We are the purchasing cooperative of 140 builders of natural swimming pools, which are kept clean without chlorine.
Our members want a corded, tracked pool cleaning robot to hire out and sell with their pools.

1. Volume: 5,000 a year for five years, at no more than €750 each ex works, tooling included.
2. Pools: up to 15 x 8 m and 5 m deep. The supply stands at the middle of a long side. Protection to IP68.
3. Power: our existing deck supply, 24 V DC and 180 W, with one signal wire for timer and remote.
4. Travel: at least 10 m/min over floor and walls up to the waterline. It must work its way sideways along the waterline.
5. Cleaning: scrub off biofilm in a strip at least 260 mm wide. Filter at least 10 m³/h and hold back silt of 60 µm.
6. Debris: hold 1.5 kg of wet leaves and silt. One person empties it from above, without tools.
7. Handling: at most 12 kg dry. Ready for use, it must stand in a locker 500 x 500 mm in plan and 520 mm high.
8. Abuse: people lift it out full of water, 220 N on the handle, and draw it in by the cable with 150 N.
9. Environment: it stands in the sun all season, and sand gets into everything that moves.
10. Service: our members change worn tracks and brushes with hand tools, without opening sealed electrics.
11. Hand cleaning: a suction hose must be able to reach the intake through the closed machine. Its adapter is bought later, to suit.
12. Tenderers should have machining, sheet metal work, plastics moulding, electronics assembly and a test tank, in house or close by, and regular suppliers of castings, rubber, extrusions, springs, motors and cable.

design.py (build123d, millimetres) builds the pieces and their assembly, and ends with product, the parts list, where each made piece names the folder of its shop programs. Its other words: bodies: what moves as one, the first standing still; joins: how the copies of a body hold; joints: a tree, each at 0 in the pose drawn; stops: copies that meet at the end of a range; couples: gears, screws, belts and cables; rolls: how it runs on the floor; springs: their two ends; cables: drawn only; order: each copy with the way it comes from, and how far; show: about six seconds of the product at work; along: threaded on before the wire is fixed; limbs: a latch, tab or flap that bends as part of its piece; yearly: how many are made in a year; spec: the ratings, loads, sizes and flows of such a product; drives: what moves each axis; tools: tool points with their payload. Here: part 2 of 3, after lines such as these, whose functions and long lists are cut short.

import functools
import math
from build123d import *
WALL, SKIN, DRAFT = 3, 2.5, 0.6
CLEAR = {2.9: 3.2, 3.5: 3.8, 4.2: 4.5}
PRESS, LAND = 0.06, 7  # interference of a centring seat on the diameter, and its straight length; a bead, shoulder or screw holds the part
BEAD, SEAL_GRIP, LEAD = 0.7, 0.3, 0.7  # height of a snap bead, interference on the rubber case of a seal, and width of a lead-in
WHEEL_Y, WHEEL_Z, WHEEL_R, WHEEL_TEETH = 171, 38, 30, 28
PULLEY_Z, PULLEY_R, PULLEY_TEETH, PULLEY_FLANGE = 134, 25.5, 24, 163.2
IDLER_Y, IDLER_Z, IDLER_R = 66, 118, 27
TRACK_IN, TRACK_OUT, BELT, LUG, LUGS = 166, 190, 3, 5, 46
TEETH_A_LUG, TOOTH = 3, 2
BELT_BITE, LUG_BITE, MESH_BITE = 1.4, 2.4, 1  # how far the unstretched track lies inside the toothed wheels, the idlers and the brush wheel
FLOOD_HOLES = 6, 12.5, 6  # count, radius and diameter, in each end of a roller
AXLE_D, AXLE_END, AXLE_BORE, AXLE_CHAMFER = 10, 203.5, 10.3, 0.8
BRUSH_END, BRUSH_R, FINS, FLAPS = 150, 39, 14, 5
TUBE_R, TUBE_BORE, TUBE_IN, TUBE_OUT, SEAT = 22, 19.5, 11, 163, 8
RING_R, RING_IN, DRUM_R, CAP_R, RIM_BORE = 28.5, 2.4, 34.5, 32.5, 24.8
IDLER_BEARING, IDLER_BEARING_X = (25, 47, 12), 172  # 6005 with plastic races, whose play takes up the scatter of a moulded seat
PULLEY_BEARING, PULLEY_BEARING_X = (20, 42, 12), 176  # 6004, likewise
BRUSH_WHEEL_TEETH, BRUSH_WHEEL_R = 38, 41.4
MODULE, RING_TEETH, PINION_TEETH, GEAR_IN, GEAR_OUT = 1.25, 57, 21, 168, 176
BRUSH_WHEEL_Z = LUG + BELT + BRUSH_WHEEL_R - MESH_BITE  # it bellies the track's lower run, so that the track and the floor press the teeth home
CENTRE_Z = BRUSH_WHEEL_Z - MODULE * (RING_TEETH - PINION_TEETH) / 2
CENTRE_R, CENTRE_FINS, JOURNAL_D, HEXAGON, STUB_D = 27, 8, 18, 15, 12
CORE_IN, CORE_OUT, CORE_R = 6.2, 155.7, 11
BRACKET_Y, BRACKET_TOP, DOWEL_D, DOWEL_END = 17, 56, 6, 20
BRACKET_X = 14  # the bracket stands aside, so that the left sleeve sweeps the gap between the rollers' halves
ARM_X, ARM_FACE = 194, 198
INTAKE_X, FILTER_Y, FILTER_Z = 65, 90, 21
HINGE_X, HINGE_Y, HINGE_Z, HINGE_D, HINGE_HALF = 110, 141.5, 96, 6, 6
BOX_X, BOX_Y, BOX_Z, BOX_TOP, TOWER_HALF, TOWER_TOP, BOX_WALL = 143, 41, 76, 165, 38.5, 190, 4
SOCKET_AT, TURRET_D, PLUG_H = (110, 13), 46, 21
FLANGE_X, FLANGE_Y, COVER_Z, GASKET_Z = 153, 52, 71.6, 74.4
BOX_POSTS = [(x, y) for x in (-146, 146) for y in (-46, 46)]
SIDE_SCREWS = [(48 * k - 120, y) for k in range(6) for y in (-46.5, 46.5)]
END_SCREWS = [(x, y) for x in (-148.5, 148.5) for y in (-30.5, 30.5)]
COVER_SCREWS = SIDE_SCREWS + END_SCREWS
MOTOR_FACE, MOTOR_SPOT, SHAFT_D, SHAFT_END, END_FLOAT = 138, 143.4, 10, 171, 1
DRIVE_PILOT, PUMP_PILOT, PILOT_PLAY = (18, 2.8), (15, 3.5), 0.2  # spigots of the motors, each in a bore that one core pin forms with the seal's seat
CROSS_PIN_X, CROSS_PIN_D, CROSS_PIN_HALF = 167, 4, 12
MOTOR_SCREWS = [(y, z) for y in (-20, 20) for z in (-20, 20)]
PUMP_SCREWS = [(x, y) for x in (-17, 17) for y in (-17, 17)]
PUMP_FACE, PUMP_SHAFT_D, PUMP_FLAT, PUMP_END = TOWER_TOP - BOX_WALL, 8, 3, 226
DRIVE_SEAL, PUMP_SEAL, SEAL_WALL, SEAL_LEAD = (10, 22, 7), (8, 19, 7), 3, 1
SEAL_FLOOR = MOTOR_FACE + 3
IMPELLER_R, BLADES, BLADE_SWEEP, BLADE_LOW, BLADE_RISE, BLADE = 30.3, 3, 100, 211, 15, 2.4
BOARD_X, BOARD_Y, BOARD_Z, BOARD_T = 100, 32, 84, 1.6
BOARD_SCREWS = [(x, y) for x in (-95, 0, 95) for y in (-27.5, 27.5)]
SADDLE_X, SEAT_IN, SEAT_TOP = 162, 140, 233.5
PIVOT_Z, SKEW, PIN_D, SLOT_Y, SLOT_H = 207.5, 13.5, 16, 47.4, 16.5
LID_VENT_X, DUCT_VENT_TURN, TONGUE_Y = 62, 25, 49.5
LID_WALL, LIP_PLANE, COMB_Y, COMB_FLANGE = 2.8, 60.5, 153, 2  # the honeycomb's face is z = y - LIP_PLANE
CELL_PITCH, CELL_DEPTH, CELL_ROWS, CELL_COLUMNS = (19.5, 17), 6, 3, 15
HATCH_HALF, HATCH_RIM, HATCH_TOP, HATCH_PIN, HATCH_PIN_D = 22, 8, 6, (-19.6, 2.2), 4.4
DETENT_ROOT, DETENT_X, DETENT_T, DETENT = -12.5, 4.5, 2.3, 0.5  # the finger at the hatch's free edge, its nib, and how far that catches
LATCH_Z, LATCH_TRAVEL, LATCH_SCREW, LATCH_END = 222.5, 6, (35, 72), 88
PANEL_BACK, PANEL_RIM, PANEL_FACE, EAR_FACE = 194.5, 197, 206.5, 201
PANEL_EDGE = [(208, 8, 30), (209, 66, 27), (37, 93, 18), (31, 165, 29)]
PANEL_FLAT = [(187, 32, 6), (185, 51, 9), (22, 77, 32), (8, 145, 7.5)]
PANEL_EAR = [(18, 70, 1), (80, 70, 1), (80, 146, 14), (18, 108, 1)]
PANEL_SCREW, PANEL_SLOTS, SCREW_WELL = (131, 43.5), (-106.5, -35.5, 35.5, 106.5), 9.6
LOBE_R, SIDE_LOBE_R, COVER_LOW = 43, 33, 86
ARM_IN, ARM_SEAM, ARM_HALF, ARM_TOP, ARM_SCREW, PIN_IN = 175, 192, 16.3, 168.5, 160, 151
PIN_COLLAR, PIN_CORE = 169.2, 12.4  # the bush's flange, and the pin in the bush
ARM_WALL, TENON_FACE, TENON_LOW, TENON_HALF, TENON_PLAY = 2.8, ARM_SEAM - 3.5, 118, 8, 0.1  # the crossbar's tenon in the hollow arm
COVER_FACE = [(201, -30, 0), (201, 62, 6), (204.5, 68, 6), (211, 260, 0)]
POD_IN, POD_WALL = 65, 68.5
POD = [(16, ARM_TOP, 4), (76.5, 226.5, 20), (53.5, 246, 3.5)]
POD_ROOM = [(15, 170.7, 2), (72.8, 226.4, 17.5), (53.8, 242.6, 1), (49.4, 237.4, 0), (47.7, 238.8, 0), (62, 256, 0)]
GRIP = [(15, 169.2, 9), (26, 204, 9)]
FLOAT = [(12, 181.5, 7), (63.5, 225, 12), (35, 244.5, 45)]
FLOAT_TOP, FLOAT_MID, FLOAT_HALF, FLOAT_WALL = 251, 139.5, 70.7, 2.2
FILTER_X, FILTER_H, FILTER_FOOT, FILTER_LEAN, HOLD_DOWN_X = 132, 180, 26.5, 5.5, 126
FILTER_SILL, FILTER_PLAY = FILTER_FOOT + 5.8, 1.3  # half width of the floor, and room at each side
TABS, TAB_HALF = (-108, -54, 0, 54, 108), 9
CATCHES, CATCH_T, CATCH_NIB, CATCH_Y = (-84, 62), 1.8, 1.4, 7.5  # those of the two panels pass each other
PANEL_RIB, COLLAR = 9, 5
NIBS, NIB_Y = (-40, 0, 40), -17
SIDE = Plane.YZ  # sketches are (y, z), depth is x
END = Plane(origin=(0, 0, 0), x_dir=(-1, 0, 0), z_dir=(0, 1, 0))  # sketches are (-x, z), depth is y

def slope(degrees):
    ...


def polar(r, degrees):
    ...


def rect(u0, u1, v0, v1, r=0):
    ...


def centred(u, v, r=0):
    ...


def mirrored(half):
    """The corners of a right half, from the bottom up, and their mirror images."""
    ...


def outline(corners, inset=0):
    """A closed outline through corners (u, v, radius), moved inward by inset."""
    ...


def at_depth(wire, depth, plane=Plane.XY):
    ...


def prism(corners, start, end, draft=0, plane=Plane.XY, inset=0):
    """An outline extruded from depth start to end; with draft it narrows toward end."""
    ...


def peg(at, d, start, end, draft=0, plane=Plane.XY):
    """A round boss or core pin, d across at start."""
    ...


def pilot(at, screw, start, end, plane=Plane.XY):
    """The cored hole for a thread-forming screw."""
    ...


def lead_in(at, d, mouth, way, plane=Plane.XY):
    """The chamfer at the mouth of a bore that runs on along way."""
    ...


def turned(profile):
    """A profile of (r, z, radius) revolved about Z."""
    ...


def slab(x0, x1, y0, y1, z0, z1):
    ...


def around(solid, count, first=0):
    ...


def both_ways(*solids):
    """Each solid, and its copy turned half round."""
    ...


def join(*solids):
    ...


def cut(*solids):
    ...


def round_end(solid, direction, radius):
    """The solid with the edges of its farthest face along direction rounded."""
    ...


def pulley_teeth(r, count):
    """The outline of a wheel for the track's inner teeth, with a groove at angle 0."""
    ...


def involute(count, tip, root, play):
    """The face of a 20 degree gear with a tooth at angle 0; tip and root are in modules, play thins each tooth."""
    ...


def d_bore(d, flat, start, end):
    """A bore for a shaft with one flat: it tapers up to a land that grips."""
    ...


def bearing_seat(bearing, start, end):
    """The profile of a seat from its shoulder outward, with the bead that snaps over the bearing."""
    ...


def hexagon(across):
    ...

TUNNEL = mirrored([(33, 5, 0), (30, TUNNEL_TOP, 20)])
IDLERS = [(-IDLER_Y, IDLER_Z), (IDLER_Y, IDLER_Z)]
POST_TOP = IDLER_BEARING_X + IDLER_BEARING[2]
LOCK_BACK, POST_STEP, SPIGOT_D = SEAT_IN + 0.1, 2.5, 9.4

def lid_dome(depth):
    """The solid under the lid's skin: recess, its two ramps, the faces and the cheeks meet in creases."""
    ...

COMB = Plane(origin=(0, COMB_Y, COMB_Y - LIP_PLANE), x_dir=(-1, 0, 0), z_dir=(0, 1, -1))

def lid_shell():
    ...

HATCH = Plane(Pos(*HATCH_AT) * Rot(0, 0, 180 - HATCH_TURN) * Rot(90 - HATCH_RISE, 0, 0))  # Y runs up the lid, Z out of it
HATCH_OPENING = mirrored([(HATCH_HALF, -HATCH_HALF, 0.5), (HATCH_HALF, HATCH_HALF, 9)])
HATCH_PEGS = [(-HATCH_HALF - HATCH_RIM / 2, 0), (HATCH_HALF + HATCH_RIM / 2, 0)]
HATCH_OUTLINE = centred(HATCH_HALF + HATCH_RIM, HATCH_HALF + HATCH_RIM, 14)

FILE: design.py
def make_hatch_lid():
    holes = [mirrored([(HATCH_HALF + 0.3, -HATCH_HALF - 1.5, 1), (HATCH_HALF + 0.3, HATCH_HALF - 2.5, 9)]), *(rect(x - 1.1, x + 1.1, y - 1.8, y + 3.4, 0.8) for x, y in HATCH_PEGS)]
    with BuildPart() as lid:
        join(lid_shell())
        cut(*[Solid.extrude(Face(at_depth(outline(hole), 0, HATCH).moved(Pos(0, 0, -12))), (0, 0, 24)) for hole in holes])
    return lid.part


def under_hatch():
    """The lid's dome, as the hatch's frame lies on it."""
    return lid_dome(0).moved(HATCH.location.inverse())


def make_hatch_frame():
    pin_y, pin_z = HATCH_PIN
    with BuildPart() as frame:
        join(round_end(prism(HATCH_OUTLINE, -4, HATCH_TOP, 4), (0, 0, 1), 1.5))
        # channel in the rim, slots in which the lid shuts the hatch's pins, and the detent's notch
        cut(prism(HATCH_OUTLINE, -4, HATCH_TOP - 2.2, 4, inset=2).cut(prism(HATCH_OPENING, -4, HATCH_TOP, -1, inset=-1.9)))
        cut(prism(HATCH_OPENING, -4, HATCH_TOP, DRAFT, inset=-0.1), prism(rect(-HATCH_HALF - 3, HATCH_HALF + 3, pin_y - HATCH_PIN_D / 2, pin_y + HATCH_PIN_D / 2), -4, pin_z + HATCH_PIN_D / 2 + 0.1, DRAFT, inset=-0.2))
        cut(under_hatch(), prism(rect(DETENT_X - 3.5, DETENT_X + 3.5, HATCH_HALF - 1, HATCH_HALF + 1), -4, pin_z + 0.6, DRAFT))
        join(*[peg(at, 2.1, HATCH_TOP - 2, -1.6, DRAFT) for at in HATCH_PEGS])
    return frame.part


def make_hatch():
    pin_y, pin_z = HATCH_PIN
    low, top, half = pin_z - WALL / 2, pin_z + WALL / 2, HATCH_HALF - 0.3
    with BuildPart() as hatch:
        join(prism(mirrored([(half, pin_y, 0), (half, half, 8.7)]), low, top), peg(HATCH_PIN, HATCH_PIN_D, -half - 2.8, half + 2.8, 0, SIDE))
        join(prism(rect(-11, 11, half - 6, half - 4, 0.9), top, top + 4, 2))
        # a springy finger, whose nib snaps under the frame and keeps the hatch shut
        back, end, tip = half - DETENT_T, DETENT_X + 3, HATCH_HALF + 0.1 + DETENT
        cut(prism([(DETENT_ROOT, back - 1.1), (end + 1.1, back - 1.1), (end + 1.1, half + 1), (end, half + 1), (end, back), (DETENT_ROOT, back)], low, top))
        join(prism([(half - 0.5, pin_z - 0.9), (half, pin_z - 0.9), (tip, pin_z - 0.1), (tip, pin_z + 0.1), (half, pin_z + 0.9), (half - 0.5, pin_z + 0.9)], DETENT_X - 2.5, DETENT_X + 2.5, plane=SIDE))
    return hatch.part


def hinge_on_comb():
    spot = COMB.to_local_coords(Vector(0, HINGE_Y, HINGE_Z))
    return spot.Y, spot.Z


@functools.cache
def comb_outline(depth):
    """The lid's open end, or the outline that lies depth inside it."""
    return (lid_dome(depth).moved(COMB.location.inverse()) & Face.make_rect(400, 100, Plane(origin=(0, 50, -COMB_FLANGE)))).faces()[0]


def comb_cells(start, draft, inset, rim):
    """The funnels of the honeycomb; the outer ones end so far inside its rim."""
    across, up = CELL_PITCH
    field = Solid.extrude(comb_outline(LID_WALL + 0.4), (0, 0, COMB_FLANGE))
    limit = Solid.make_loft([comb_outline(LID_WALL + rim + taper).outer_wire().moved(Pos(0, 0, lift)) for taper, lift in ((0, COMB_FLANGE + 0.5), (0.4, -CELL_DEPTH))], ruled=True)
    spots = [((i - (CELL_COLUMNS - 1) / 2) * across, 10 + j * up) for i in range(CELL_COLUMNS) for j in range(CELL_ROWS)]
    return [prism(rect(u - 8.8, u + 8.8, v - 7.5, v + 7.5, 3.5), start, -CELL_DEPTH, draft, inset=inset) & limit for u, v in spots if field.is_inside((abs(u) - 2, v - (4.5 if v > 2 * up else 1.5), -1))]


def make_honeycomb():
    """Lies face up: Z is out of the cells, Y up the slope."""
    hinge_y, hinge_z = hinge_on_comb()
    with BuildPart() as comb:
        join(Solid.extrude(comb_outline(0), (0, 0, COMB_FLANGE)), *comb_cells(-1, 14, -0.9, 0))
        cut(*comb_cells(0, 22, 0, 1.8))
        # hinge bars between cheeks
        for x in (-HINGE_X, HINGE_X):
            cheeks = [prism(rect(u - 1.4, u + 1.4, hinge_y - 4.5, 3), -0.5, hinge_z - 4.5, DRAFT) for u in (x - HINGE_HALF - 1.7, x + HINGE_HALF + 1.7)]
            profile = prism([(3, -0.5, 0), (0, -0.5, 0), (hinge_y - 4.2, hinge_z + 2, 3), (hinge_y - 4.2, hinge_z - 4.2, 4), (3, hinge_z - 4.2, 4)], x - HINGE_HALF - 4, x + HINGE_HALF + 4, plane=SIDE)
            join(*[cheek & profile for cheek in cheeks], peg((hinge_y, hinge_z), HINGE_D, x - HINGE_HALF - 1.5, x + HINGE_HALF + 1.5, 0, SIDE))
    return comb.part


def make_latch():
    x, y = LATCH_SCREW
    top = LATCH_Z + 2.7
    pad = rect(-26.4, 26.4, 64, LATCH_END, 3.5)
    dish = lambda sink: prism([(55, 210, 0), (95, 210, 0), (95, 243 - sink, 0), (85, 243 - sink, 2), (81, 237 - sink, 3), (70, 238 - sink, 4), (55, 249 - sink, 0)], -30, 30, plane=SIDE)
    with BuildPart() as latch:
        apron = [(29.5, LATCH_END + 9, 3), (7, LATCH_END + 9, 0), (7, LATCH_END + 6.5, 0), (4.5, LATCH_END + 6.5, 0), (4.5, LATCH_END, 0)]
        join(prism(mirrored([(16, TONGUE_Y, 2), (16, 55, 2), (43, 57, 4), (43, LATCH_END - 4, 4), *apron]), LATCH_Z, top), prism(pad, top, 250, 1) & dish(0))
        cut(prism(pad, LATCH_Z, 250, 1, inset=2.2) & dish(2.6))
        cut(*[prism(rect(u - 3.6, u + 3.6, y - LATCH_TRAVEL - 3.45, y + 3.45, 3.4), LATCH_Z, top) for u in (-x, x)])
        # lead-in of the tongue and the spring's pilot
        cut(prism([(TONGUE_Y - 0.5, LATCH_Z + 2.2), (TONGUE_Y - 0.5, LATCH_Z - 0.1), (TONGUE_Y + 3, LATCH_Z - 0.1)], -20, 20, plane=SIDE))
        join(prism(rect(-2.8, 2.8, LATCH_END - 1, LATCH_END + 6, 0.8), LATCH_Z, top))
    return latch.part


# ---------------------------------------------------------------- tracks, wheels and brushes

@functools.cache
def track_path():
    """The belt's middle line from the bottom toward +Y: each wheel as centre, signed radius and the headings at which the belt meets and leaves it."""
    bend = IDLER_R + LUG + BELT / 2
    end, (in_y, in_z) = WHEEL_Y - BELT_BITE, polar(LUG_BITE, 48)
    y, z = IDLER_Y + in_y, IDLER_Z + in_z
    wheels = [((end, WHEEL_Z), WHEEL_R + BELT / 2), ((y, z), -bend), ((0, PULLEY_Z - BELT_BITE), PULLEY_R + BELT / 2), ((-y, z), -bend), ((-end, WHEEL_Z), WHEEL_R + BELT / 2)]
    headings = [0]
    for (a, ra), (b, rb) in zip(wheels, wheels[1:]):
        headings.append((math.atan2(b[1] - a[1], b[0] - a[0]) - math.asin((rb - ra) / math.dist(a, b))) % math.tau)
    return [(Vector(*centre), r, start, end) for (centre, r), start, end in zip(wheels, headings, headings[1:] + [math.tau])]


def track_line(out=0):
    """The belt's middle line, or the line that runs out from it."""
    spot = lambda centre, r, heading: centre + Vector(math.sin(heading), -math.cos(heading)) * (r + out)
    here = start = Vector(0, LUG + BELT / 2 - out)
    edges = []
    for centre, r, first, last in track_path():
        edges += [Edge.make_line(here, spot(centre, r, first)), Edge.make_three_point_arc(*(spot(centre, r, h) for h in (first, (first + last) / 2, last)))]
        here = spot(centre, r, last)
    return edges + [Edge.make_line(here, start)]


def along_track(count):
    """Evenly spaced places on the belt: X runs along it, Y points inward."""
    edges, places = track_line(), []
    pitch, run = sum(edge.length for edge in edges) / count, 0
    for edge in edges:
        while len(places) < count and (s := len(places) * pitch - run) < edge.length:
            way = edge.tangent_at(s / edge.length)
            places.append(Pos(edge.position_at(s / edge.length)) * Rot(0, 0, math.degrees(math.atan2(way.Y, way.X))))
        run += edge.length
    return places


def make_track():  # polyurethane of 95 Shore A, drawn and moulded 1.4% shorter than its way round the wheels, which tensions it with 50 N
    width = TRACK_OUT - TRACK_IN
    with BuildPart() as track:
        with BuildSketch():
            add(Face(Wire(track_line(BELT / 2)), [Wire(track_line(-BELT / 2))]))
            tooth = Face(outline(mirrored([(1.75, 0.8), (1.3, BELT / 2 + TOOTH)])))
            add([tooth.moved(place) for place in along_track(LUGS * TEETH_A_LUG)])
        extrude(amount=width)
        lug = prism(mirrored([(3, -BELT / 2 - LUG, 1.8), (4.2, -0.6, 0)]), 0, width)
        crest = -BELT / 2 - LUG - 0.2
        lug &= prism([(0, 1.5, 0), (crest, 2.5, 2.5), (crest, width - 2.5, 2.5), (0, width - 1.5, 0)], -8, 8, plane=SIDE)
        join(*[lug.moved(place) for place in along_track(LUGS)])
    return track.part


def make_drive_pulley():
    floor, slot = SHAFT_END + END_FLOAT, centred(CROSS_PIN_HALF + 0.6, CROSS_PIN_D / 2 + 0.2)
    web = floor + SKIN
    with BuildPart() as pulley:
        join(prism(pulley_teeth(PULLEY_R, PULLEY_TEETH), TRACK_IN - 0.3, TRACK_OUT, 0.5), peg((0, 0), 2 * PULLEY_R + 8, PULLEY_FLANGE, TRACK_IN - 0.3))
        cut(peg((0, 0), 2 * PULLEY_R - 9.6, TRACK_IN - 3, floor, 1))
        # hub, with a slot for the shaft's cross pin; the pulley runs on its own bearing and floats on the shaft
        join(peg((0, 0), SHAFT_D + 5.8, floor, PULLEY_FLANGE, 0.5), prism(slot, floor, PULLEY_FLANGE, DRAFT, inset=-2.6), *around(prism(rect(7, 21.5, -1, 1), floor, PULLEY_FLANGE + 1, DRAFT), 6))
        cut(peg((0, 0), SHAFT_D + 0.6, PULLEY_FLANGE, floor, 0.5), lead_in((0, 0), SHAFT_D + 0.6, PULLEY_FLANGE, 1))
        cut(prism(slot, PULLEY_FLANGE, CROSS_PIN_X + CROSS_PIN_D / 2 + END_FLOAT, DRAFT), prism(slot, PULLEY_FLANGE, PULLEY_FLANGE + 1.2, 35, inset=-LEAD))
        cut(turned([(0, web), (18.5, web), (18.5, PULLEY_BEARING_X), *bearing_seat(PULLEY_BEARING, PULLEY_BEARING_X, TRACK_OUT), (0, TRACK_OUT)]))
    return pulley.part


def make_idler():
    seat = (IDLER_BEARING[1] - PRESS) / 2
    with BuildPart() as idler:
        join(turned([(seat - 0.4, TRACK_IN), (IDLER_R + 0.1, TRACK_IN), (IDLER_R - 0.12, TRACK_OUT), *reversed(bearing_seat(IDLER_BEARING, IDLER_BEARING_X, TRACK_OUT)),
                     (seat - 2.2, IDLER_BEARING_X), (seat - 2.2, IDLER_BEARING_X - 2), (seat - 0.6, IDLER_BEARING_X - 2)]))
    return idler.part


WHEEL_WEB, WHEEL_OUT = TRACK_IN - 0.4, TRACK_OUT + 0.5
BARB, BARB_HALF, BARB_DEPTH = 0.7, 4, 4.6  # two on each spigot snap into windows of the roller tube


def spigot(root, way):
    """A ring that enters the roller tube from z = root along way, with its barbs."""
    r, tip, shoulder = TUBE_BORE - 0.05, root + way * SEAT, root + way * BARB_DEPTH
    barbs = turned([(r - 1, shoulder), (r + BARB, shoulder), (r + BARB, shoulder + way * 0.6), (r - 0.6, tip), (r - 1, tip)]) & slab(-BARB_HALF, BARB_HALF, -30, 30, 0, 200)
    return turned([(r - 2.4, root), (r - 2.2, tip), (r - 0.6, tip), (r, tip - way), (r, root)]).fuse(barbs)


def barb_windows(root, way):
    """The openings in the web behind the barbs."""
    r, shoulder, back = TUBE_BORE - 0.05, root + way * BARB_DEPTH, root - way * WALL
    return (turned([(r, shoulder), (r + 1.4, shoulder), (r + 1.6, back), (r, back)]) & slab(-BARB_HALF, BARB_HALF, -30, 30, 0, 200)).solids()


def flood_holes(start, end):
    """They let a roller fill and drain."""
    count, r, d = FLOOD_HOLES
    return around(peg((r, 0), d, start, end, 1), count, 180 / count)


def make_end_wheel():
    with BuildPart() as wheel:
        # drum beside the brush, and toothed rim under the track
        join(turned([(0, TUBE_OUT), (DRUM_R - 2.7, TUBE_OUT), (DRUM_R - 2.5, BRUSH_END + 1), (DRUM_R - 0.2, BRUSH_END + 1, 1.5), (DRUM_R, WHEEL_WEB), (0, WHEEL_WEB)]))
        join(prism(pulley_teeth(WHEEL_R, WHEEL_TEETH), WHEEL_WEB, WHEEL_OUT, 0.5))
        cut(turned([(0, WHEEL_WEB), (RIM_BORE - 0.3, WHEEL_WEB), (RIM_BORE, WHEEL_OUT - 6), (RIM_BORE + BEAD, WHEEL_OUT - 3.6), (RIM_BORE, WHEEL_OUT - 2.9), (RIM_BORE, WHEEL_OUT), (0, WHEEL_OUT)]))
        # hub, ribs, and the spigot and keys for the tube
        join(peg((0, 0), AXLE_BORE + 5.3, WHEEL_WEB, WHEEL_OUT, DRAFT), *around(prism(rect(AXLE_BORE / 2 + 2, RIM_BORE + 0.5, -1, 1), WHEEL_WEB, WHEEL_OUT - 8, DRAFT), 6))
        join(spigot(TUBE_OUT, -1), *both_ways(prism(rect(TUBE_BORE - 1, DRUM_R - 2, -1.4, 1.4), TUBE_OUT, TUBE_OUT - 6, 1)))
        cut(*barb_windows(TUBE_OUT, -1), *flood_holes(TUBE_OUT, WHEEL_WEB))
        cut(peg((0, 0), AXLE_BORE + 0.4, TUBE_OUT, WHEEL_OUT, 0.5), peg((0, 0), AXLE_BORE + 1, WHEEL_OUT, WHEEL_OUT - 0.5, 44))
    return wheel.part


CAP_SEAT, CAP_BARB = RIM_BORE - 0.1, WHEEL_OUT - 3.5  # four barbs snap into the groove of the wheel's rim


def cap_sectors(profile):
    return around(turned(profile) & slab(-BARB_HALF, BARB_HALF, 0, 30, 0, 200), 4)


def cap_windows():
    """The openings in the cap's face behind its barbs."""
    return cap_sectors([(CAP_SEAT, CAP_BARB), (CAP_SEAT + 1.4, CAP_BARB), (CAP_SEAT + 1.6, WHEEL_OUT + WALL), (CAP_SEAT, WHEEL_OUT + WALL)])


def make_wheel_cap():
    seat, bore, face = CAP_SEAT, AXLE_BORE / 2 + 0.25, WHEEL_OUT + SKIN
    with BuildPart() as cap:
        join(turned([(bore, WHEEL_OUT), (seat - 2, WHEEL_OUT), (seat - 1.8, WHEEL_OUT - 5.5), (seat - 0.3, WHEEL_OUT - 5.5), (seat, WHEEL_OUT - 4.5), (seat, WHEEL_OUT),
                     (CAP_R, WHEEL_OUT), (CAP_R, face, 1.5), (bore + 3.6, face), (bore + 2.6, ARM_X + 0.1), (bore, ARM_X + 0.1)]))
        join(*cap_sectors([(seat - 1, CAP_BARB), (seat + BEAD, CAP_BARB), (seat + BEAD, CAP_BARB - 0.4), (seat - 0.4, WHEEL_OUT - 5.5), (seat - 1, WHEEL_OUT - 5.5)]))
        cut(*cap_windows())
    return cap.part


def make_centre_ring():
    back, hub = TUBE_IN - SKIN, AXLE_BORE / 2 + 2.4
    with BuildPart() as ring:
        join(turned([(AXLE_BORE / 2, RING_IN), (hub, RING_IN), (hub + 0.2, back), (RING_R - 2.7, back), (RING_R - 2.5, RING_IN + 1), (RING_R - 0.15, RING_IN + 1, 1), (RING_R, TUBE_IN),
                     (hub + 0.2, TUBE_IN), (hub, TUBE_IN + SEAT), (AXLE_BORE / 2 + 0.15, TUBE_IN + SEAT)]), spigot(TUBE_IN, 1))
        cut(*barb_windows(TUBE_IN, 1), *flood_holes(back, TUBE_IN), lead_in((0, 0), AXLE_BORE + 0.3, TUBE_IN + SEAT, -1))
    return ring.part


def key_notches():
    return both_ways(prism(rect(TUBE_BORE - 2, TUBE_R + 1, -1.5, 1.5), TUBE_OUT, TUBE_OUT - 6.3, 1))


def make_roller_tube():
    with BuildPart() as tube:
        join(turned([(TUBE_R, TUBE_IN), (TUBE_R, TUBE_OUT), (TUBE_BORE, TUBE_OUT), (TUBE_BORE, TUBE_OUT - SEAT), (TUBE_BORE - 0.7, (TUBE_IN + TUBE_OUT) / 2), (TUBE_BORE, TUBE_IN + SEAT), (TUBE_BORE, TUBE_IN)]))
        cut(*key_notches(), *[slab(-BARB_HALF - 0.3, BARB_HALF + 0.3, -30, 30, root + way * (BARB_DEPTH - 0.1), root + way * SEAT) for root, way in ((TUBE_IN, 1), (TUBE_OUT, -1))])
    return tube.part


def fin(profile, root, tip, start, end, flaps):
    """A tapered rubber fin along Z, slit into flaps."""
    blade = prism(profile, -2, 2, plane=Plane.XZ) & prism([(root - 2, -1.1), (tip, -0.65), (tip, 0.65), (root - 2, 1.1)], start - 1, end + 1)
    return blade.cut(*[slab(root + 3, tip + 1, -2, 2, z - 0.5, z + 0.5) for z in (start + (end - start) * k / flaps for k in range(1, flaps))])


STUB_Z = BRUSH_END - 9


def make_brush_sleeve():
    root = TUBE_R + 2.2
    profile = [(root - 1, TUBE_IN + 0.3), (RING_R + 1, TUBE_IN + 0.3), (RING_R + 3, RING_IN + 0.6), (BRUSH_R, RING_IN + 0.6), (BRUSH_R, BRUSH_END), (root - 1, BRUSH_END)]
    with BuildPart() as sleeve:
        with BuildSketch(Plane.XY.offset(TUBE_IN + 0.3)):
            Circle(root)
            Circle(TUBE_R - 0.5, mode=Mode.SUBTRACT)
        extrude(amount=BRUSH_END - TUBE_IN - 0.3)
        join(*around(fin(profile, root, BRUSH_R, RING_IN, BRUSH_END, FLAPS), FINS, 180 / FINS))
        join(*around(prism([(root - 1, -2.6, 0), (BRUSH_R - 2, -3.4, 1.5), (BRUSH_R - 2, 3.4, 1.5), (root - 1, 2.6, 0)], STUB_Z - 1.4, STUB_Z + 1.4), FINS))
        cut(*around(prism(rect(-2.4, 2.4, TUBE_IN + 2.6, TUBE_IN + 4.6, 0.5), root + 1, root - 1, 3, SIDE), FINS))
        join(*[stud for k in range(9) for stud in around(peg((0, 20 + 13.5 * k), 5, root - 1, root + 0.25, 0, SIDE), FINS)])
    return sleeve.part


def make_axle():
    with BuildPart() as axle:
        Cylinder(AXLE_D / 2, 2 * AXLE_END)
        chamfer(axle.edges().filter_by(GeomType.CIRCLE), AXLE_CHAMFER)
    return axle.part


def make_brush_wheel():
    web, rim_out = GEAR_OUT + SKIN, TRACK_OUT - 1
    with BuildPart() as wheel:
        join(prism(pulley_teeth(BRUSH_WHEEL_R, BRUSH_WHEEL_TEETH), GEAR_IN, rim_out, 0.5))
        extrude(involute(RING_TEETH, 1.2, 0.85, -0.1).moved(Pos(0, 0, GEAR_IN)), GEAR_OUT - GEAR_IN, dir=(0, 0, 1), mode=Mode.SUBTRACT)
        cut(peg((0, 0), 2 * BRUSH_WHEEL_R - 9, rim_out, web, 1))
        join(peg((0, 0), 17.6, web, 197, 0.5), *around(prism(rect(8, BRUSH_WHEEL_R - 4, -0.9, 0.9), web, rim_out - 1, DRAFT), 10))
        cut(peg((0, 0), STUB_D + 0.35, GEAR_OUT - 1, 198, 0.5))
    return wheel.part


def make_pinion():
    nose = turned([(0, CORE_OUT), (9, CORE_OUT), (9, CORE_OUT - 10), (4, CORE_OUT - 16), (0, CORE_OUT - 16)])  # finds the core's socket
    with BuildPart() as pinion:
        extrude(involute(PINION_TEETH, 1, 1.25, 0.1).moved(Pos(0, 0, GEAR_IN - 0.5)), GEAR_OUT - GEAR_IN, dir=(0, 0, 1))
        join(peg((0, 0), JOURNAL_D + 0.1, GEAR_IN - 0.5, CORE_OUT, 0.5), prism(hexagon(HEXAGON - 0.2), CORE_OUT, CORE_OUT - 16, 0.5) & nose)
        cut(peg((0, 0), 17.6, GEAR_OUT, GEAR_IN + 2, 1), peg((0, 0), 12.6, GEAR_IN + 3, CORE_OUT + 2.5, 1), peg((0, 0), 9.4, CORE_OUT + 3, CORE_OUT - 11, 1), peg((0, 0), 8.8, CORE_OUT - 11, CORE_OUT - 13.5, 38))
    return pinion.part


def centre_core(end):
    """One half of the central brush's core, from its bracket out to end; both halves taper alike, so that one sleeve fits either."""
    with BuildPart() as core:
        join(peg((0, 0), 2 * (CORE_R + (end - CORE_OUT) * slope(0.5)), end, CORE_IN, 0.5))
        cut(prism(hexagon(HEXAGON), end, end - 12.5, 0.5), peg((0, 0), HEXAGON - 0.4, end - 12, DOWEL_END + 3, 0.5))
        cut(prism(hexagon(HEXAGON), end, end - 1.2, 35, inset=-LEAD), lead_in((0, 0), DOWEL_D + 0.45, CORE_IN, 1))
        cut(peg((0, 0), DOWEL_D + 0.45, CORE_IN, DOWEL_END + 0.5, 0.5), peg((0, 0), DOWEL_D - 2, DOWEL_END, DOWEL_END + 4))  # the step keeps the dowel in
        cut(turned([(5.2, CORE_IN), (7.4, CORE_IN), (7.2, CORE_IN + 12), (5.4, CORE_IN + 12)]))
    return core.part


def make_short_core():
    return centre_core(CORE_OUT - BRACKET_X)


def make_long_core():
    return centre_core(CORE_OUT + BRACKET_X)


def make_centre_sleeve():
    start, end, root = CORE_IN + 2, 134, CORE_R + 2
    with BuildPart() as sleeve:
        join(peg((0, 0), 2 * root, start, end))
        cut(peg((0, 0), 2 * CORE_R - 0.6, CORE_OUT, CORE_IN, 0.5))
        join(*around(fin(rect(root - 1, CENTRE_R, start, end), root + 2, CENTRE_R, start, end, 8).fuse(slab(root - 1, root + 1, -1.1, 1.1, start, end)), CENTRE_FINS))
    return sleeve.part


def make_centre_bracket():
    with BuildPart() as bracket:
        join(prism(mirrored([(9, CENTRE_Z - 9, 7), (BRACKET_Y - 5, BRACKET_TOP - 1, 0)]), -1.5, 1.5, plane=SIDE))
        foot = prism(centred(4.5, BRACKET_Y + 3.6, 3), BRACKET_TOP - WALL, BRACKET_TOP) & prism(TUNNEL, -10, 10, plane=SIDE, inset=0.3)
        join(foot, *[peg((0, CENTRE_Z), 12, 0, x, 1, SIDE) for x in (-6, 6)])
        cut(peg((0, CENTRE_Z), DOWEL_D - PRESS, -6, 6, 0, SIDE), *both_ways(peg((0, BRACKET_Y), CLEAR[3.5], BRACKET_TOP - WALL, BRACKET_TOP)))
    return bracket.part


# ---------------------------------------------------------------- side covers

def lobes(inset):
    """The three lobes of the pulley cover as one solid."""
    middle = mirrored([(LOBE_R, 60, 0), (LOBE_R, PULLEY_Z + LOBE_R, LOBE_R - 0.3)])
    parts = [round_end(prism(corners, SADDLE_X, PANEL_BACK - inset, 1, SIDE, inset), (1, 0, 0), 7 - inset) for corners in (middle, rect(IDLER_Y - SIDE_LOBE_R, IDLER_Y + SIDE_LOBE_R, 40, IDLER_Z + SIDE_LOBE_R, SIDE_LOBE_R - 0.3))]
    return parts[0].fuse(parts[1], parts[1].mirror(Plane.XZ))

def panel_seat(grow, start, draft):
    """The side panel's outline, grown, from start to the crest of the bead round it."""
    body, ear = (prism(corners, start, PANEL_BACK + 1.4, draft, SIDE, -grow) for corners in (mirrored(PANEL_EDGE), PANEL_EAR))
    return body.fuse(ear, ear.mirror(Plane.XZ))


def make_pulley_cover():
    inner = PANEL_BACK - SKIN
    bore = PULLEY_BEARING[0]
    with BuildPart() as cover:
        join(lobes(0), prism(rect(-105, 105, 70, 97.5, 2), SADDLE_X, PANEL_BACK, 1, SIDE))
        join(panel_seat(2, PANEL_BACK - 1.5, 3).cut(panel_seat(0.4, PANEL_BACK, -3), slab(150, 200, -220, 220, 0, COVER_LOW + 4)))  # bead round the side panel
        cut(lobes(SKIN), prism(rect(-110, 110, 60, 95), SADDLE_X, inner, 1, SIDE), slab(150, 200, -120, 120, 30, COVER_LOW))
        # cups that clamp the idlers' bearings, and the spigot of the pulley's bearing
        join(*[peg(at, 30, inner, POST_TOP, 1, SIDE) for at in IDLERS])
        join(peg((0, PULLEY_Z), bore + 5, inner, PULLEY_BEARING_X + PULLEY_BEARING[2], 1, SIDE), peg((0, PULLEY_Z), bore, PULLEY_BEARING_X + PULLEY_BEARING[2], PULLEY_BEARING_X + 1, DRAFT, SIDE))
        cut(*[peg(at, 25, PANEL_BACK, POST_TOP + SKIN, 1, SIDE) for at in IDLERS], *[peg(at, CLEAR[4.2], POST_TOP, POST_TOP + SKIN, 0, SIDE) for at in IDLERS])
        # collars on the posts' spigots, and a guard 1.2 over the lugs, which keeps the track's teeth in the pulley
        join(*[peg(at, SPIGOT_D + 4.6, POST_TOP, POST_TOP - POST_STEP + 0.5, 2, SIDE) for at in IDLERS])
        cut(*[peg(at, SPIGOT_D + 0.3, POST_TOP - POST_STEP, POST_TOP, 7, SIDE) for at in IDLERS])
        over = 2 * (PULLEY_R + BELT + LUG + 1.2)
        guard = peg((0, PULLEY_Z), over + 4, inner + 1, TRACK_IN + 4, 0.5, SIDE).cut(peg((0, PULLEY_Z), over + 0.2, TRACK_IN + 4, inner + 1, 0.5, SIDE))
        join(guard & prism(rect(-30, 30, PULLEY_Z + 20, PULLEY_Z + 40), inner + 1, TRACK_IN, 0.5, SIDE))
        cut(peg((0, PULLEY_Z), bore - 4.6, PANEL_BACK, PULLEY_BEARING_X + 3.5, 1, SIDE))
    return cover.part


def panel_body(depth):
    """The side panel as one solid, or the room that lies depth under its skin."""
    ring = lambda corners, inset, x: at_depth(outline(corners, inset), x, SIDE)
    back, rim = PANEL_BACK - depth, PANEL_RIM - 0.65 * depth
    body = Solid.make_loft([ring(mirrored(PANEL_EDGE), depth, back), ring(mirrored(PANEL_EDGE), depth + 0.2, rim), ring(mirrored(PANEL_FLAT), 0.3 * depth, PANEL_FACE - depth)], ruled=True)
    ear = Solid.make_loft([ring(PANEL_EAR, depth, back), ring(PANEL_EAR, depth + 0.2, rim - 0.8), ring(PANEL_EAR, 6.5 + 0.3 * depth, EAR_FACE - depth)], ruled=True)
    return body.fuse(ear, ear.mirror(Plane.XZ))


PANEL_SCREWS = [((side * PANEL_SCREW[0], PANEL_SCREW[1]), ARM_FACE) for side in (-1, 1)] + [(at, POST_TOP + SKIN) for at in IDLERS]


def make_side_panel():
    with BuildPart() as panel:
        join(panel_body(0))
        cut(panel_body(SKIN).cut(peg((0, BRUSH_WHEEL_Z), 16.6, PANEL_FACE, 197.4, 1, SIDE)))
        join(*[peg(at, SCREW_WELL + 4.6, PANEL_FACE - 1 if foot == ARM_FACE else EAR_FACE - 1.5, foot, 1, SIDE) for at, foot in PANEL_SCREWS])
        cut(*[peg(at, SCREW_WELL, PANEL_FACE, foot + SKIN, 1, SIDE) for at, foot in PANEL_SCREWS], *[peg(at, CLEAR[4.2], foot, foot + SKIN, 0, SIDE) for at, foot in PANEL_SCREWS])
        cut(peg((0, BRUSH_WHEEL_Z), STUB_D, 197, PANEL_FACE - SKIN, 1, SIDE))
        # notches for the wheels, and four slots
        cut(*[prism([(side * 144, 4, 0), (side * 195, 4, 0), (side * 184, 17, 2), (side * 155, 17, 2)], 190, PANEL_FACE, 1, SIDE) for side in (-1, 1)])
        cut(*[prism(rect(y - 5.5, y + 5.5, 15, 19), 195, PANEL_FACE, 1, SIDE) for y in PANEL_SLOTS])
    return panel.part


# ---------------------------------------------------------------- handle

def arm_body(inset):
    """The inner half of an arm with its gusset, or the room in it."""
    blank = prism(rect(-ARM_HALF, ARM_HALF, -ARM_HALF, 200, ARM_HALF - 0.2), ARM_SEAM, 90, DRAFT, SIDE, inset)
    blank = blank.cut(prism([(ARM_IN, -30, 0), (ARM_IN, 162.5, 30), (80, 165.5, 0), (80, -30, 0)], -30, 30, plane=Plane.XZ, inset=-inset))
    return blank.fillet(8 - inset, [e for e in blank.edges() if 91 < e.center().X < ARM_IN + inset + 0.1 and e.center().Z < 170])


def arm_trim():
    """What lies above the arm and past its gusset."""
    return prism([(ARM_SEAM + 1, ARM_TOP - 0.2), (100, ARM_TOP - 1.1), (100, 150), (70, 150), (70, 220), (ARM_SEAM + 1, 220)], -30, 30, plane=Plane.XZ)


def make_arm():
    with BuildPart() as arm:
        join(arm_body(0))
        bosses = [peg((0, 0), 9.6, ARM_IN, ARM_SEAM, 0.5, SIDE), peg((0, ARM_SCREW), 9.4, 140, TENON_FACE, 0.5, SIDE)]
        cut(arm_body(ARM_WALL).cut(*bosses))
        cut(arm_trim())
        join(peg((0, 0), PIN_CORE, ARM_IN, PIN_IN, DRAFT, SIDE), peg((0, 0), PIN_D, ARM_IN + 1, PIN_COLLAR + SKIN + 0.5, 1, SIDE))
        cut(peg((0, 0), 7.4, PIN_IN, ARM_IN, DRAFT, SIDE), pilot((0, 0), 4.2, ARM_SEAM, ARM_IN + 3, SIDE), pilot((0, ARM_SCREW), 4.2, ARM_SEAM, 166, SIDE))
    return arm.part


def make_pivot_bush():  # runs in the saddle's slot
    flange = PIN_COLLAR + SKIN
    with BuildPart() as bush:
        join(peg((0, 0), PIN_D + 0.2, PIN_COLLAR, PIN_IN, DRAFT, SIDE), peg((0, 0), PIN_D + 4, flange, PIN_COLLAR, 1, SIDE))
        cut(peg((0, 0), PIN_CORE + 0.2, flange, PIN_IN, DRAFT, SIDE))
    return bush.part


def arm_cover_body(inset):
    """The outer half of an arm with the fork round the float, or the room in it."""
    fork = [(ARM_HALF, -ARM_HALF, ARM_HALF - 0.2), (ARM_HALF, ARM_TOP + 0.5, 10), *POD[1:], (44.8, 238.5, 3.2), (FLOAT[1][0] + 0.3, FLOAT[1][1], 12.2), (12.1, 181.3, 7.2)]
    under = prism([(180, -30, 0), *COVER_FACE, (180, 260, 0)], -90, 90, plane=Plane.XZ, inset=inset)
    return prism(mirrored(fork), ARM_SEAM, 215, 1, SIDE, inset) & under


def make_arm_cover():
    with BuildPart() as cover:
        join(arm_cover_body(0))
        front = [face for face in cover.faces() if face.normal_at().X > 0.5]
        fillet([edge for edge in cover.edges() if sum(edge in face.edges() for face in front) == 1], 1.5)
        cut(arm_cover_body(SKIN).cut(*[peg((0, z), SCREW_WELL + 4.8, 215, ARM_SEAM, 1, SIDE) for z in (0, ARM_SCREW)]))
        cut(*[peg((0, z), SCREW_WELL, 210, ARM_SEAM + WALL, 1, SIDE) for z in (0, ARM_SCREW)], *[peg((0, z), CLEAR[4.2], ARM_SEAM, ARM_SEAM + WALL, 0, SIDE) for z in (0, ARM_SCREW)])
    return cover.part


GRIP_OUTLINE = mirrored([(0, GRIP[0][1] - 0.3, 0), *GRIP, (0, 206.5, 60)])


def grip(*stations):
    """The grip, which flares toward the pods, through stations of x, growth and inset."""
    low = GRIP_OUTLINE[0][1]
    section = lambda x, grow, inset: at_depth(outline([(u * grow, low + (v - low) * grow, r * grow) for u, v, r in GRIP_OUTLINE], inset), x, SIDE)
    return Solid.make_loft([section(*station) for station in sorted(stations)], ruled=True)


def pod_rooms():
    """What is cored out of one end of the crossbar: pod, the dip in its end wall and half of the grip."""
    return [prism(mirrored(POD_ROOM), ARM_SEAM, POD_WALL, 0.5, SIDE), prism(mirrored([(28, 221, 12), (55, 254, 0)]), POD_WALL + 1, POD_IN - 1, 1, SIDE),
            grip((0, 1, WALL + 0.6), (POD_IN - 4, 1, WALL), (POD_IN + 1, 1.08, WALL - 0.1), (POD_WALL + 1, 1.2, WALL - 0.2))]


def tenon_channel(low=TENON_LOW):
    """The channel in the tenon, which passes over the arm's boss."""
    return prism(rect(ARM_IN - 25, TENON_FACE, -5.2, 5.2), ARM_TOP - 0.2, low, -0.5)


def make_crossbar():
    with BuildPart() as bar:
        pod = round_end(prism(mirrored([(0, ARM_TOP - 0.2, 0), *POD]), POD_IN - 0.1, ARM_SEAM, plane=SIDE), (-1, 0, 0), 3) & prism([(POD_IN, 0), (POD_IN + 1, -80), (200, -80), (200, 80), (POD_IN + 1, 80)], 150, 260)
        # a tenon, whose two cheeks bear on the arm's inner wall, so that the arm cannot splay and draw its pin from the saddle
        back = prism([(TENON_FACE, 0), (TENON_FACE + 0.2, -13), (ARM_SEAM, -13), (ARM_SEAM, 13), (TENON_FACE + 0.2, 13)], TENON_LOW, 170) & prism(mirrored([(TENON_HALF + 2, TENON_LOW), (12.8, 169)]), 180, 200, plane=SIDE)
        edge = ARM_IN + ARM_WALL + TENON_PLAY
        cheeks = prism([(ARM_SEAM, TENON_LOW), (ARM_SEAM, 169), (edge - 21, 169), (edge, 148, 20), (edge, TENON_LOW + 2), (edge + 1, TENON_LOW)], -TENON_HALF, TENON_HALF, plane=Plane.XZ)
        tenon = back.fuse(cheeks).cut(tenon_channel())
        flare = [(side * (POD_IN + x), grow, 0) for x, grow in ((-6, 1), (-3, 1.03), (-1, 1.09), (0.8, 1.2), (3, 1.2)) for side in (-1, 1)]
        join(grip(*flare), *both_ways(pod, tenon))  # the grip's fine texture is etched in the mould
        cut(*both_ways(*pod_rooms(), peg((0, ARM_SCREW), CLEAR[4.2], ARM_SEAM - 4, ARM_SEAM, 0, SIDE)))
    return bar.part


FLOAT_OUTLINE = mirrored([*FLOAT, (0, FLOAT_TOP, 100)])


def float_body(inset):
    """Half a float from its seam, or the room in it."""
    notch = Solid.make_loft([at_depth(outline(mirrored([(w, z, 3), (w + 14, z + 14, 0)]), -inset), x, SIDE) for x, w, z in ((FLOAT_HALF + 1, 12, 240), (FLOAT_HALF - 18 - inset, 9, 241.5))], ruled=True)
    return round_end(prism(FLOAT_OUTLINE, 0, FLOAT_HALF - inset, 0.5, SIDE, inset - 0.4), (1, 0, 0), 3.5 - inset).cut(notch)


def make_float_half():
    with BuildPart() as half:
        # ribs stand in the pod and stop against the arm cover
        ribs = [prism(rect(y - 1.2, y + 1.2, 171, 215), 0, ARM_SEAM - FLOAT_MID - 0.2, 0.5, SIDE) & prism(mirrored(POD_ROOM), 0, FLOAT_HALF, 0.5, SIDE, 0.8) for y in (-32, 32)]
        join(float_body(0), *ribs)
        cut(float_body(FLOAT_WALL), peg((0, 217), 3, FLOAT_HALF, FLOAT_HALF - 0.4, 30, SIDE))
        # shear joint of the weld: a tongue on one half of the seam, a rebate on the other
        tongue = prism(FLOAT_OUTLINE, 0, -1.5, plane=SIDE, inset=FLOAT_WALL / 2 - 0.4).cut(prism(FLOAT_OUTLINE, 0, -1.5, plane=SIDE, inset=FLOAT_WALL - 0.4))
        join(tongue & slab(-2, 2, 0.2, 80, 170, 260))
        cut(prism(FLOAT_OUTLINE, 0, 1.5, plane=SIDE, inset=FLOAT_WALL / 2 - 0.4) & slab(-2, 2, -80, 0, 170, 260))
    return half.part


# ---------------------------------------------------------------- filters

def filter_face(side=1):
    """The slanted face of a filter frame: Y runs up it, Z out of it."""
    return Plane(origin=(0, side * FILTER_FOOT, 0), x_dir=(-side, 0, 0), z_dir=(0, side * math.cos(math.radians(FILTER_LEAN)), math.sin(math.radians(FILTER_LEAN))))


def floor_holes():
    """The intake, the holes of the flap's nibs and the slots of the panels' tabs."""
    slots = [prism(rect(x - TAB_HALF - 0.6, x + TAB_HALF + 0.6, FILTER_FOOT - 0.35, FILTER_FOOT + SKIN + 0.2), 0, 3, 2) for x in TABS]
    return [prism(rect(INTAKE_X - 54, INTAKE_X + 54, -9, 9, 2), 0, 3), *[peg((INTAKE_X + x, NIB_Y), 4, 0, 3) for x in NIBS], *both_ways(*slots)]


def make_filter_frame():
    top, sill = FILTER_FOOT - FILTER_H * slope(FILTER_LEAN), SKIN + 0.1
    with BuildPart() as frame:
        plan = prism(mirrored([(FILTER_X - 0.3, -30), (FILTER_X, 0), (FILTER_X - 0.3, 30)]), 0, FILTER_H + 1)
        join(prism(mirrored([(FILTER_FOOT, 0), (top, FILTER_H), (0, FILTER_H + 0.2)]), -FILTER_X - 1, FILTER_X + 1, plane=SIDE) & plan)
        join(prism(mirrored([(45, FILTER_H - 1, 0), (38, FILTER_H + 10, 5)]), -1.25, 1.25, plane=END))
        cut(*[prism(rect(-FILTER_X + SKIN, FILTER_X - SKIN, sill + 0.25, FILTER_H - SKIN, 2), 0, y, -0.5, END) for y in (-30, 30)])
        # sills that the panels stand on, a web under the top bar, and a post that hangs the floor from the grip
        join(*both_ways(prism([(FILTER_FOOT - 1, 0), (FILTER_SILL, 0), (FILTER_SILL, sill - 0.1), (FILTER_FOOT - 1, sill)], 1 - FILTER_X, FILTER_X - 1, plane=SIDE)))
        join(prism(rect(-FILTER_X + 1, FILTER_X - 1, FILTER_H - 18, FILTER_H - 1), -1.1, 1.1, plane=END), prism([(-1.3, 0), (-1.1, 4), (1.1, 4), (1.3, 0), (1.1, -4), (-1.1, -4)], 1, FILTER_H - 1))
        # nibs for the panels' catches, each led in by a ramp
        nib = [(3 - CATCH_Y, FILTER_H), (0.6 - CATCH_Y, FILTER_H + CATCH_NIB), (-CATCH_Y, FILTER_H + CATCH_NIB), (-CATCH_Y, FILTER_H - 1), (3 - CATCH_Y, FILTER_H - 1)]
        join(*both_ways(*[prism(nib, -x - 4.4, -x + 4.4, plane=SIDE) for x in CATCHES]))
        cut(*floor_holes())
    return frame.part


PACK = rect(-FILTER_X + 4.8, FILTER_X - 4.8, 5.6, FILTER_H - 3.8, 1)
PANEL_FOOT, PANEL_TOP = 2.65, FILTER_H + 0.6
PANEL_MIDDLE = (PANEL_FOOT + PANEL_TOP) / 2
CATCH_AT = filter_face().to_local_coords(Vector(0, -CATCH_Y - 0.15, FILTER_H + 0.2))
CATCH_LOW, CATCH_REACH = CATCH_AT.Y, -CATCH_AT.Z


def catch_slots():
    """The eye of each catch, which is open at its root."""
    return [prism(rect(x - 5.4, x + 5.4, PANEL_TOP, CATCH_LOW + 12), SKIN + PANEL_RIB, -CATCH_REACH, DRAFT) for x in CATCHES]


def make_filter_panel():
    """Its tabs stand in the frame's sill, and two catches reach over the top bar; a thumb on each lifts it off its nib."""
    middle, crest = Vector(0, PANEL_MIDDLE), SKIN + PANEL_RIB
    edge = rect(-FILTER_X, FILTER_X, PANEL_FOOT, PANEL_TOP, 2)
    with BuildPart() as panel:
        join(prism(edge, 0, SKIN), *[prism(mirrored([(TAB_HALF - 1.5, -3, 1), (TAB_HALF, 1, 0), (TAB_HALF, 4, 0)]), 0, SKIN).moved(Pos(x, 0)) for x in TABS])
        cut(prism(PACK, 0, SKIN, inset=4))
        # a star and a rim of ribs, which run out toward the foot, where the tub is narrow
        run_out = prism([(PANEL_FOOT + 2, 1), (PANEL_FOOT + 2, SKIN + 0.3), (PANEL_MIDDLE - 4, crest), (PANEL_TOP + 1, crest), (PANEL_TOP + 1, 1)], -FILTER_X, FILTER_X, plane=SIDE)
        for u, v in ((1, 0), (0, 1), (1, 1), (1, -1)):
            way = Vector(u * (FILTER_X - 2), v * (PANEL_TOP - PANEL_MIDDLE - 2))
            bar, rib = ([tuple(middle + way * a + Vector(-way.Y, way.X).normalized() * b)[:2] for a, b, _ in centred(1, half)] for half in (2.2, 1.1))
            join(prism(bar, 0, SKIN), prism(rib, SKIN, crest + 1, DRAFT) & run_out)
        join(peg((0, PANEL_MIDDLE), 26, 0, SKIN), prism(edge, SKIN, crest + 1, DRAFT, inset=0.2).cut(prism(edge, SKIN, crest + 1, -DRAFT, inset=2.6)) & run_out)
        # the collar round the pack enters the frame, and seals it even when the panel bows
        join(prism(PACK, 0, -COLLAR, 1, inset=-2).cut(prism(PACK, 0, -COLLAR, -1)))
        for x in CATCHES:
            join(prism(rect(x - 9, x + 9, PANEL_TOP - 1, CATCH_LOW + CATCH_T + 0.2), 0, SKIN), prism(rect(x - 9, x + 9, CATCH_LOW - 0.2, CATCH_LOW + CATCH_T + 0.2), 0, -CATCH_REACH - SKIN, 0.5))
            join(prism(rect(x - 5, x + 5, CATCH_LOW + 0.5, CATCH_LOW + 8, 0.5), -CATCH_REACH, -CATCH_REACH - SKIN))
        cut(*catch_slots())
    return panel.part


def make_filter_pack():
    """Pleated spunbond cloth, welded into its panel."""
    with BuildPart() as pack:
        count, x0, x1 = 32, PACK[0][0], PACK[1][0]
        ridge = [(x0 + (x1 - x0) * k / (2 * count), -4.2 * (k % 2)) for k in range(2 * count + 1)]
        join(prism(ridge + [(x, z - 0.8) for x, z in reversed(ridge)], PACK[0][1], PACK[2][1], plane=END))
    return pack.part


def make_intake_flap():
    with BuildPart() as flap:
        join(prism(rect(-58, 58, NIB_Y - 3.6, 13, 3), 0, 1.6))
        nib = turned([(0, 0.5), (0, -6), (1.4, -6), (2.6, -SKIN), (2, -SKIN), (2, 0.5)])
        join(*[nib.moved(Pos(x, NIB_Y)) for x in NIBS])
    return flap.part


# ---------------------------------------------------------------- motor unit

BOX_PLAN, TOWER_PLAN = centred(BOX_X, BOX_Y, 10), centred(TOWER_HALF, TOWER_HALF, 16)
GASKET_T, GASKET_ROOM, WASHER_D = 3, 2.3, 10
GASKET_OUT, GASKET_IN, GROOVE_OUT = -1.4, 2.6, -2.4  # these edges lie so far inside the box's outline


def box_body(inset):
    """The box with the pump's tower and the socket's turret, or the room in it."""
    parts = [prism(BOX_PLAN, BOX_Z, BOX_TOP - inset, 0.5, inset=inset), prism(TOWER_PLAN, BOX_TOP - 15, TOWER_TOP - inset, 0.5, inset=inset), peg(SOCKET_AT, TURRET_D - 2 * inset, BOX_TOP - 15, TOWER_TOP - inset, 0.5)]
    body, *domes = (round_end(part, (0, 0, 1), 4.5 - inset) for part in parts)
    return body.fuse(*domes)


def make_motor_box():
    motor_screws = [(y, PULLEY_Z + z) for y, z in MOTOR_SCREWS]
    drive_mouth, pump_mouth = SEAL_FLOOR + DRIVE_SEAL[2] + SEAL_LEAD, TOWER_TOP + PUMP_SEAL[2] + SEAL_LEAD
    with BuildPart() as box:
        join(box_body(0), prism(centred(FLANGE_X, FLANGE_Y, 8), BOX_Z, BOX_Z + 4, 1))
        join(*[peg(at, 8.2, BOX_Z + 3, BOX_Z + 15, 1) for at in COVER_SCREWS], *[prism(rect(x - 1.2, x + 1.2, y * 0.86, y * 0.95), BOX_Z + 3, BOX_Z + 14, 1) for x, y in SIDE_SCREWS])
        join(*[prism(rect(x * 0.95, x * 0.985, y - 1.2, y + 1.2), BOX_Z + 3, BOX_Z + 14, 1) for x, y in END_SCREWS])
        # seats of the seals, and pads for the gearmotors
        join(*both_ways(peg((0, PULLEY_Z), DRIVE_SEAL[1] + 2 * SEAL_WALL, BOX_X - 2, drive_mouth, 1, SIDE), *[peg(at, WASHER_D + 1, BOX_X - 2, MOTOR_SPOT, 1, SIDE) for at in motor_screws]))
        join(peg((0, 0), PUMP_SEAL[1] + 2 * SEAL_WALL, TOWER_TOP, pump_mouth, 1))
        pads = [slab(MOTOR_FACE, BOX_X, y - 3, y + 3, PULLEY_Z - 24, BOX_TOP) for y in (-20, 20)]
        cut(box_body(BOX_WALL).cut(*both_ways(*pads)))
        cut(*both_ways(peg((0, PULLEY_Z), DRIVE_SEAL[1] - SEAL_GRIP, SEAL_FLOOR, FLANGE_X, 0, SIDE), peg((0, PULLEY_Z), DRIVE_PILOT[0] + PILOT_PLAY, MOTOR_FACE - 1, FLANGE_X, 0, SIDE), *[peg(at, 4.3, MOTOR_FACE - 1, FLANGE_X, 0, SIDE) for at in motor_screws]))
        cut(peg((0, 0), PUMP_SEAL[1] - SEAL_GRIP, TOWER_TOP, 200), peg((0, 0), PUMP_PILOT[0] + PILOT_PLAY, PUMP_FACE, 200), peg(SOCKET_AT, 20.2, PUMP_FACE, 200), *[peg(at, 4.3, PUMP_FACE, 200) for at in PUMP_SCREWS])
        # lead-ins of the seats, and the upper part of the gasket's groove
        cut(*both_ways(lead_in((0, PULLEY_Z), DRIVE_SEAL[1] - SEAL_GRIP, drive_mouth, -1, SIDE)), lead_in((0, 0), PUMP_SEAL[1] - SEAL_GRIP, pump_mouth, -1), lead_in((0, 0), PUMP_PILOT[0], PUMP_FACE, 1))
        cut(prism(BOX_PLAN, BOX_Z, GASKET_Z + GASKET_ROOM, inset=GROOVE_OUT))
        cut(*[pilot(at, 3.5, BOX_Z, BOX_Z + 13) for at in COVER_SCREWS], *[peg(at, CLEAR[4.2], BOX_Z, BOX_Z + 4) for at in BOX_POSTS])
    return box.part


def make_box_cover():
    with BuildPart() as cover:
        join(prism(centred(FLANGE_X, FLANGE_Y, 8), COVER_Z, BOX_Z, 1))
        cut(prism(BOX_PLAN, GASKET_Z, BOX_Z, inset=GROOVE_OUT))
        # locating lip, ribs and posts of the board
        join(prism(BOX_PLAN, GASKET_Z, BOX_Z + 4, 1, inset=BOX_WALL + 0.3).cut(prism(BOX_PLAN, GASKET_Z, BOX_Z + 4, -1, inset=BOX_WALL + 2.6)))
        join(*[prism(rect(x - 1, x + 1, -36, 36), GASKET_Z, BOX_Z + 3.5, 1) for x in (-108, -72, -48, -24, 24, 48, 72, 108)], *[peg(at, 6.8, GASKET_Z, BOARD_Z, 1) for at in BOARD_SCREWS])
        cut(*[pilot(at, 2.9, BOARD_Z, GASKET_Z + 0.5) for at in BOARD_SCREWS], *[peg(at, CLEAR[3.5], COVER_Z, BOX_Z) for at in COVER_SCREWS], *[peg(at, CLEAR[4.2], COVER_Z, BOX_Z) for at in BOX_POSTS])
    return cover.part


def make_gasket():
    with BuildPart() as gasket:
        join(prism(BOX_PLAN, 0, GASKET_T, inset=GASKET_OUT))
        cut(prism(BOX_PLAN, 0, GASKET_T, inset=GASKET_IN))
    return gasket.part


def make_board():
    with BuildPart() as board:
        with BuildSketch():
            RectangleRounded(2 * BOARD_X, 2 * BOARD_Y, 2)
            with Locations(*BOARD_SCREWS):
                Circle(CLEAR[2.9] / 2, mode=Mode.SUBTRACT)
        extrude(amount=BOARD_T)
    return board.part


def blade(inner, outer, start, end, under, over):
    """A piece of a helical sheet between two angles of a blade; under and over are measured from its middle."""
    sections = []
    for k in range(7):
        angle = start + (end - start) * k / 6
        z = BLADE_LOW + BLADE_RISE * (1 - angle / BLADE_SWEEP)
        sections.append(at_depth(outline(rect(inner, outer, z - under, z + over)), 0, Plane.XZ).rotate(Axis.Z, angle))
    return Solid.make_loft(sections)


def make_impeller():  # left-handed: turned anticlockwise, seen from above, it lifts 17 m3/h at 2800 rpm
    with BuildPart() as impeller:
        join(turned([(0, BLADE_LOW - 5), (7.2, BLADE_LOW - 5), (7.4, BLADE_LOW + 8), (7.2, PUMP_END + 3, 1.5), (0, PUMP_END + 3)]))
        join(*around(blade(6, IMPELLER_R, 0, BLADE_SWEEP, BLADE / 2, BLADE / 2), BLADES))
        cut(d_bore(PUMP_SHAFT_D, PUMP_FLAT, BLADE_LOW - 5, PUMP_END), peg((0, 0), 4.3, PUMP_END, PUMP_END + 3))
    return impeller.part


# ---------------------------------------------------------------- bought units

def chamfered(d, start, end, length):
    """A spigot or shaft whose far end is led in at 20 degrees."""
    return turned([(0, start), (d / 2, start), (d / 2, end - length), (d / 2 - length * slope(20), end), (0, end)])


def make_gearmotor():
    with BuildPart() as motor:
        join(prism(centred(26, 26, 5), 0, -8), turned([(0, -8), (24, -8), (24, -44), (23, -44), (23, -88), (18, -94), (0, -94)]), chamfered(DRIVE_PILOT[0], 0, DRIVE_PILOT[1], 1))
        cut(peg((0, 0), SHAFT_D + 0.1, DRIVE_PILOT[1], -10), *[peg(at, 4, 0, -8) for at in MOTOR_SCREWS])
    return motor.part


def make_gearmotor_shaft():
    with BuildPart() as shaft:
        join(chamfered(SHAFT_D, -9.9, SHAFT_END - MOTOR_FACE, 1.5))
        hole = (0, CROSS_PIN_X - MOTOR_FACE)
        cut(peg(hole, CROSS_PIN_D, -SHAFT_D, SHAFT_D, 0, SIDE), *both_ways(peg(hole, CROSS_PIN_D + 0.8, SHAFT_D / 2, SHAFT_D / 2 - 1.2, 22, SIDE)))
    return shaft.part


def make_pump_motor():
    with BuildPart() as motor:
        join(turned([(0, 0), (31.5, 0, 1), (31.5, -70, 3), (20, -70), (20, -77, 2), (0, -77)]), chamfered(PUMP_PILOT[0], 0, PUMP_PILOT[1], 1))
        cut(peg((0, 0), PUMP_SHAFT_D + 0.1, PUMP_PILOT[1], -10), *[peg(at, 4, 0, -10) for at in PUMP_SCREWS])
    return motor.part


def make_pump_shaft():
    length = PUMP_END - PUMP_FACE
    with BuildPart() as shaft:
        join(chamfered(PUMP_SHAFT_D, -9.9, length, 1.5))
        flat = [(PUMP_FLAT, length), (PUMP_FLAT, length - 21), (PUMP_FLAT + 2, length - 26), (PUMP_FLAT + 2, length)]  # runs out on a ramp, for the seal's lips
        cut(prism(flat, -5, 5, plane=Plane.XZ), peg((0, 0), 4, length, length - 12))
    return shaft.part


def make_ring(bore, outside, width):
    """Washers and the rings of bearings."""
    with BuildPart() as ring:
        with BuildSketch():
            Circle(outside / 2)
            Circle(bore / 2, mode=Mode.SUBTRACT)
        extrude(amount=width)
    return ring.part


def make_shaft_seal(bore, outside, width):
    with BuildPart() as seal:
        join(turned([(bore / 2, 0), (outside / 2, 0), (outside / 2, width), (outside / 2 - 1.5, width), (outside / 2 - 1.5, 2), (bore / 2 + 2, 2), (bore / 2 + 2, width - 1), (bore / 2, width - 1)]))
    return seal.part


def make_tapping_screw(d, length):
    with BuildPart() as screw:
        join(turned([(0, -length), (0.1 * d, -length), (d / 2, 0.8 * d - length), (d / 2, 0), (0.95 * d, 0), (0.95 * d, 0.48 * d), (0.62 * d, 0.83 * d), (0, 0.83 * d)]))
        cut(*[prism(centred(0.5 * d, 0.1 * d), 0.83 * d, 0.4 * d).rotate(Axis.Z, turn) for turn in (0, 90)])
    return screw.part


def make_machine_screw(length):
    with BuildPart() as screw:
        join(turned([(0, -length), (1.55, -length), (2, 0.5 - length), (2, 0), (4, 0), (4, 1.4), (2.45, 3.1), (0, 3.1)]))
        cut(*[prism(centred(2, 0.4), 3.1, 1.4).rotate(Axis.Z, turn) for turn in (0, 90)])
    return screw.part
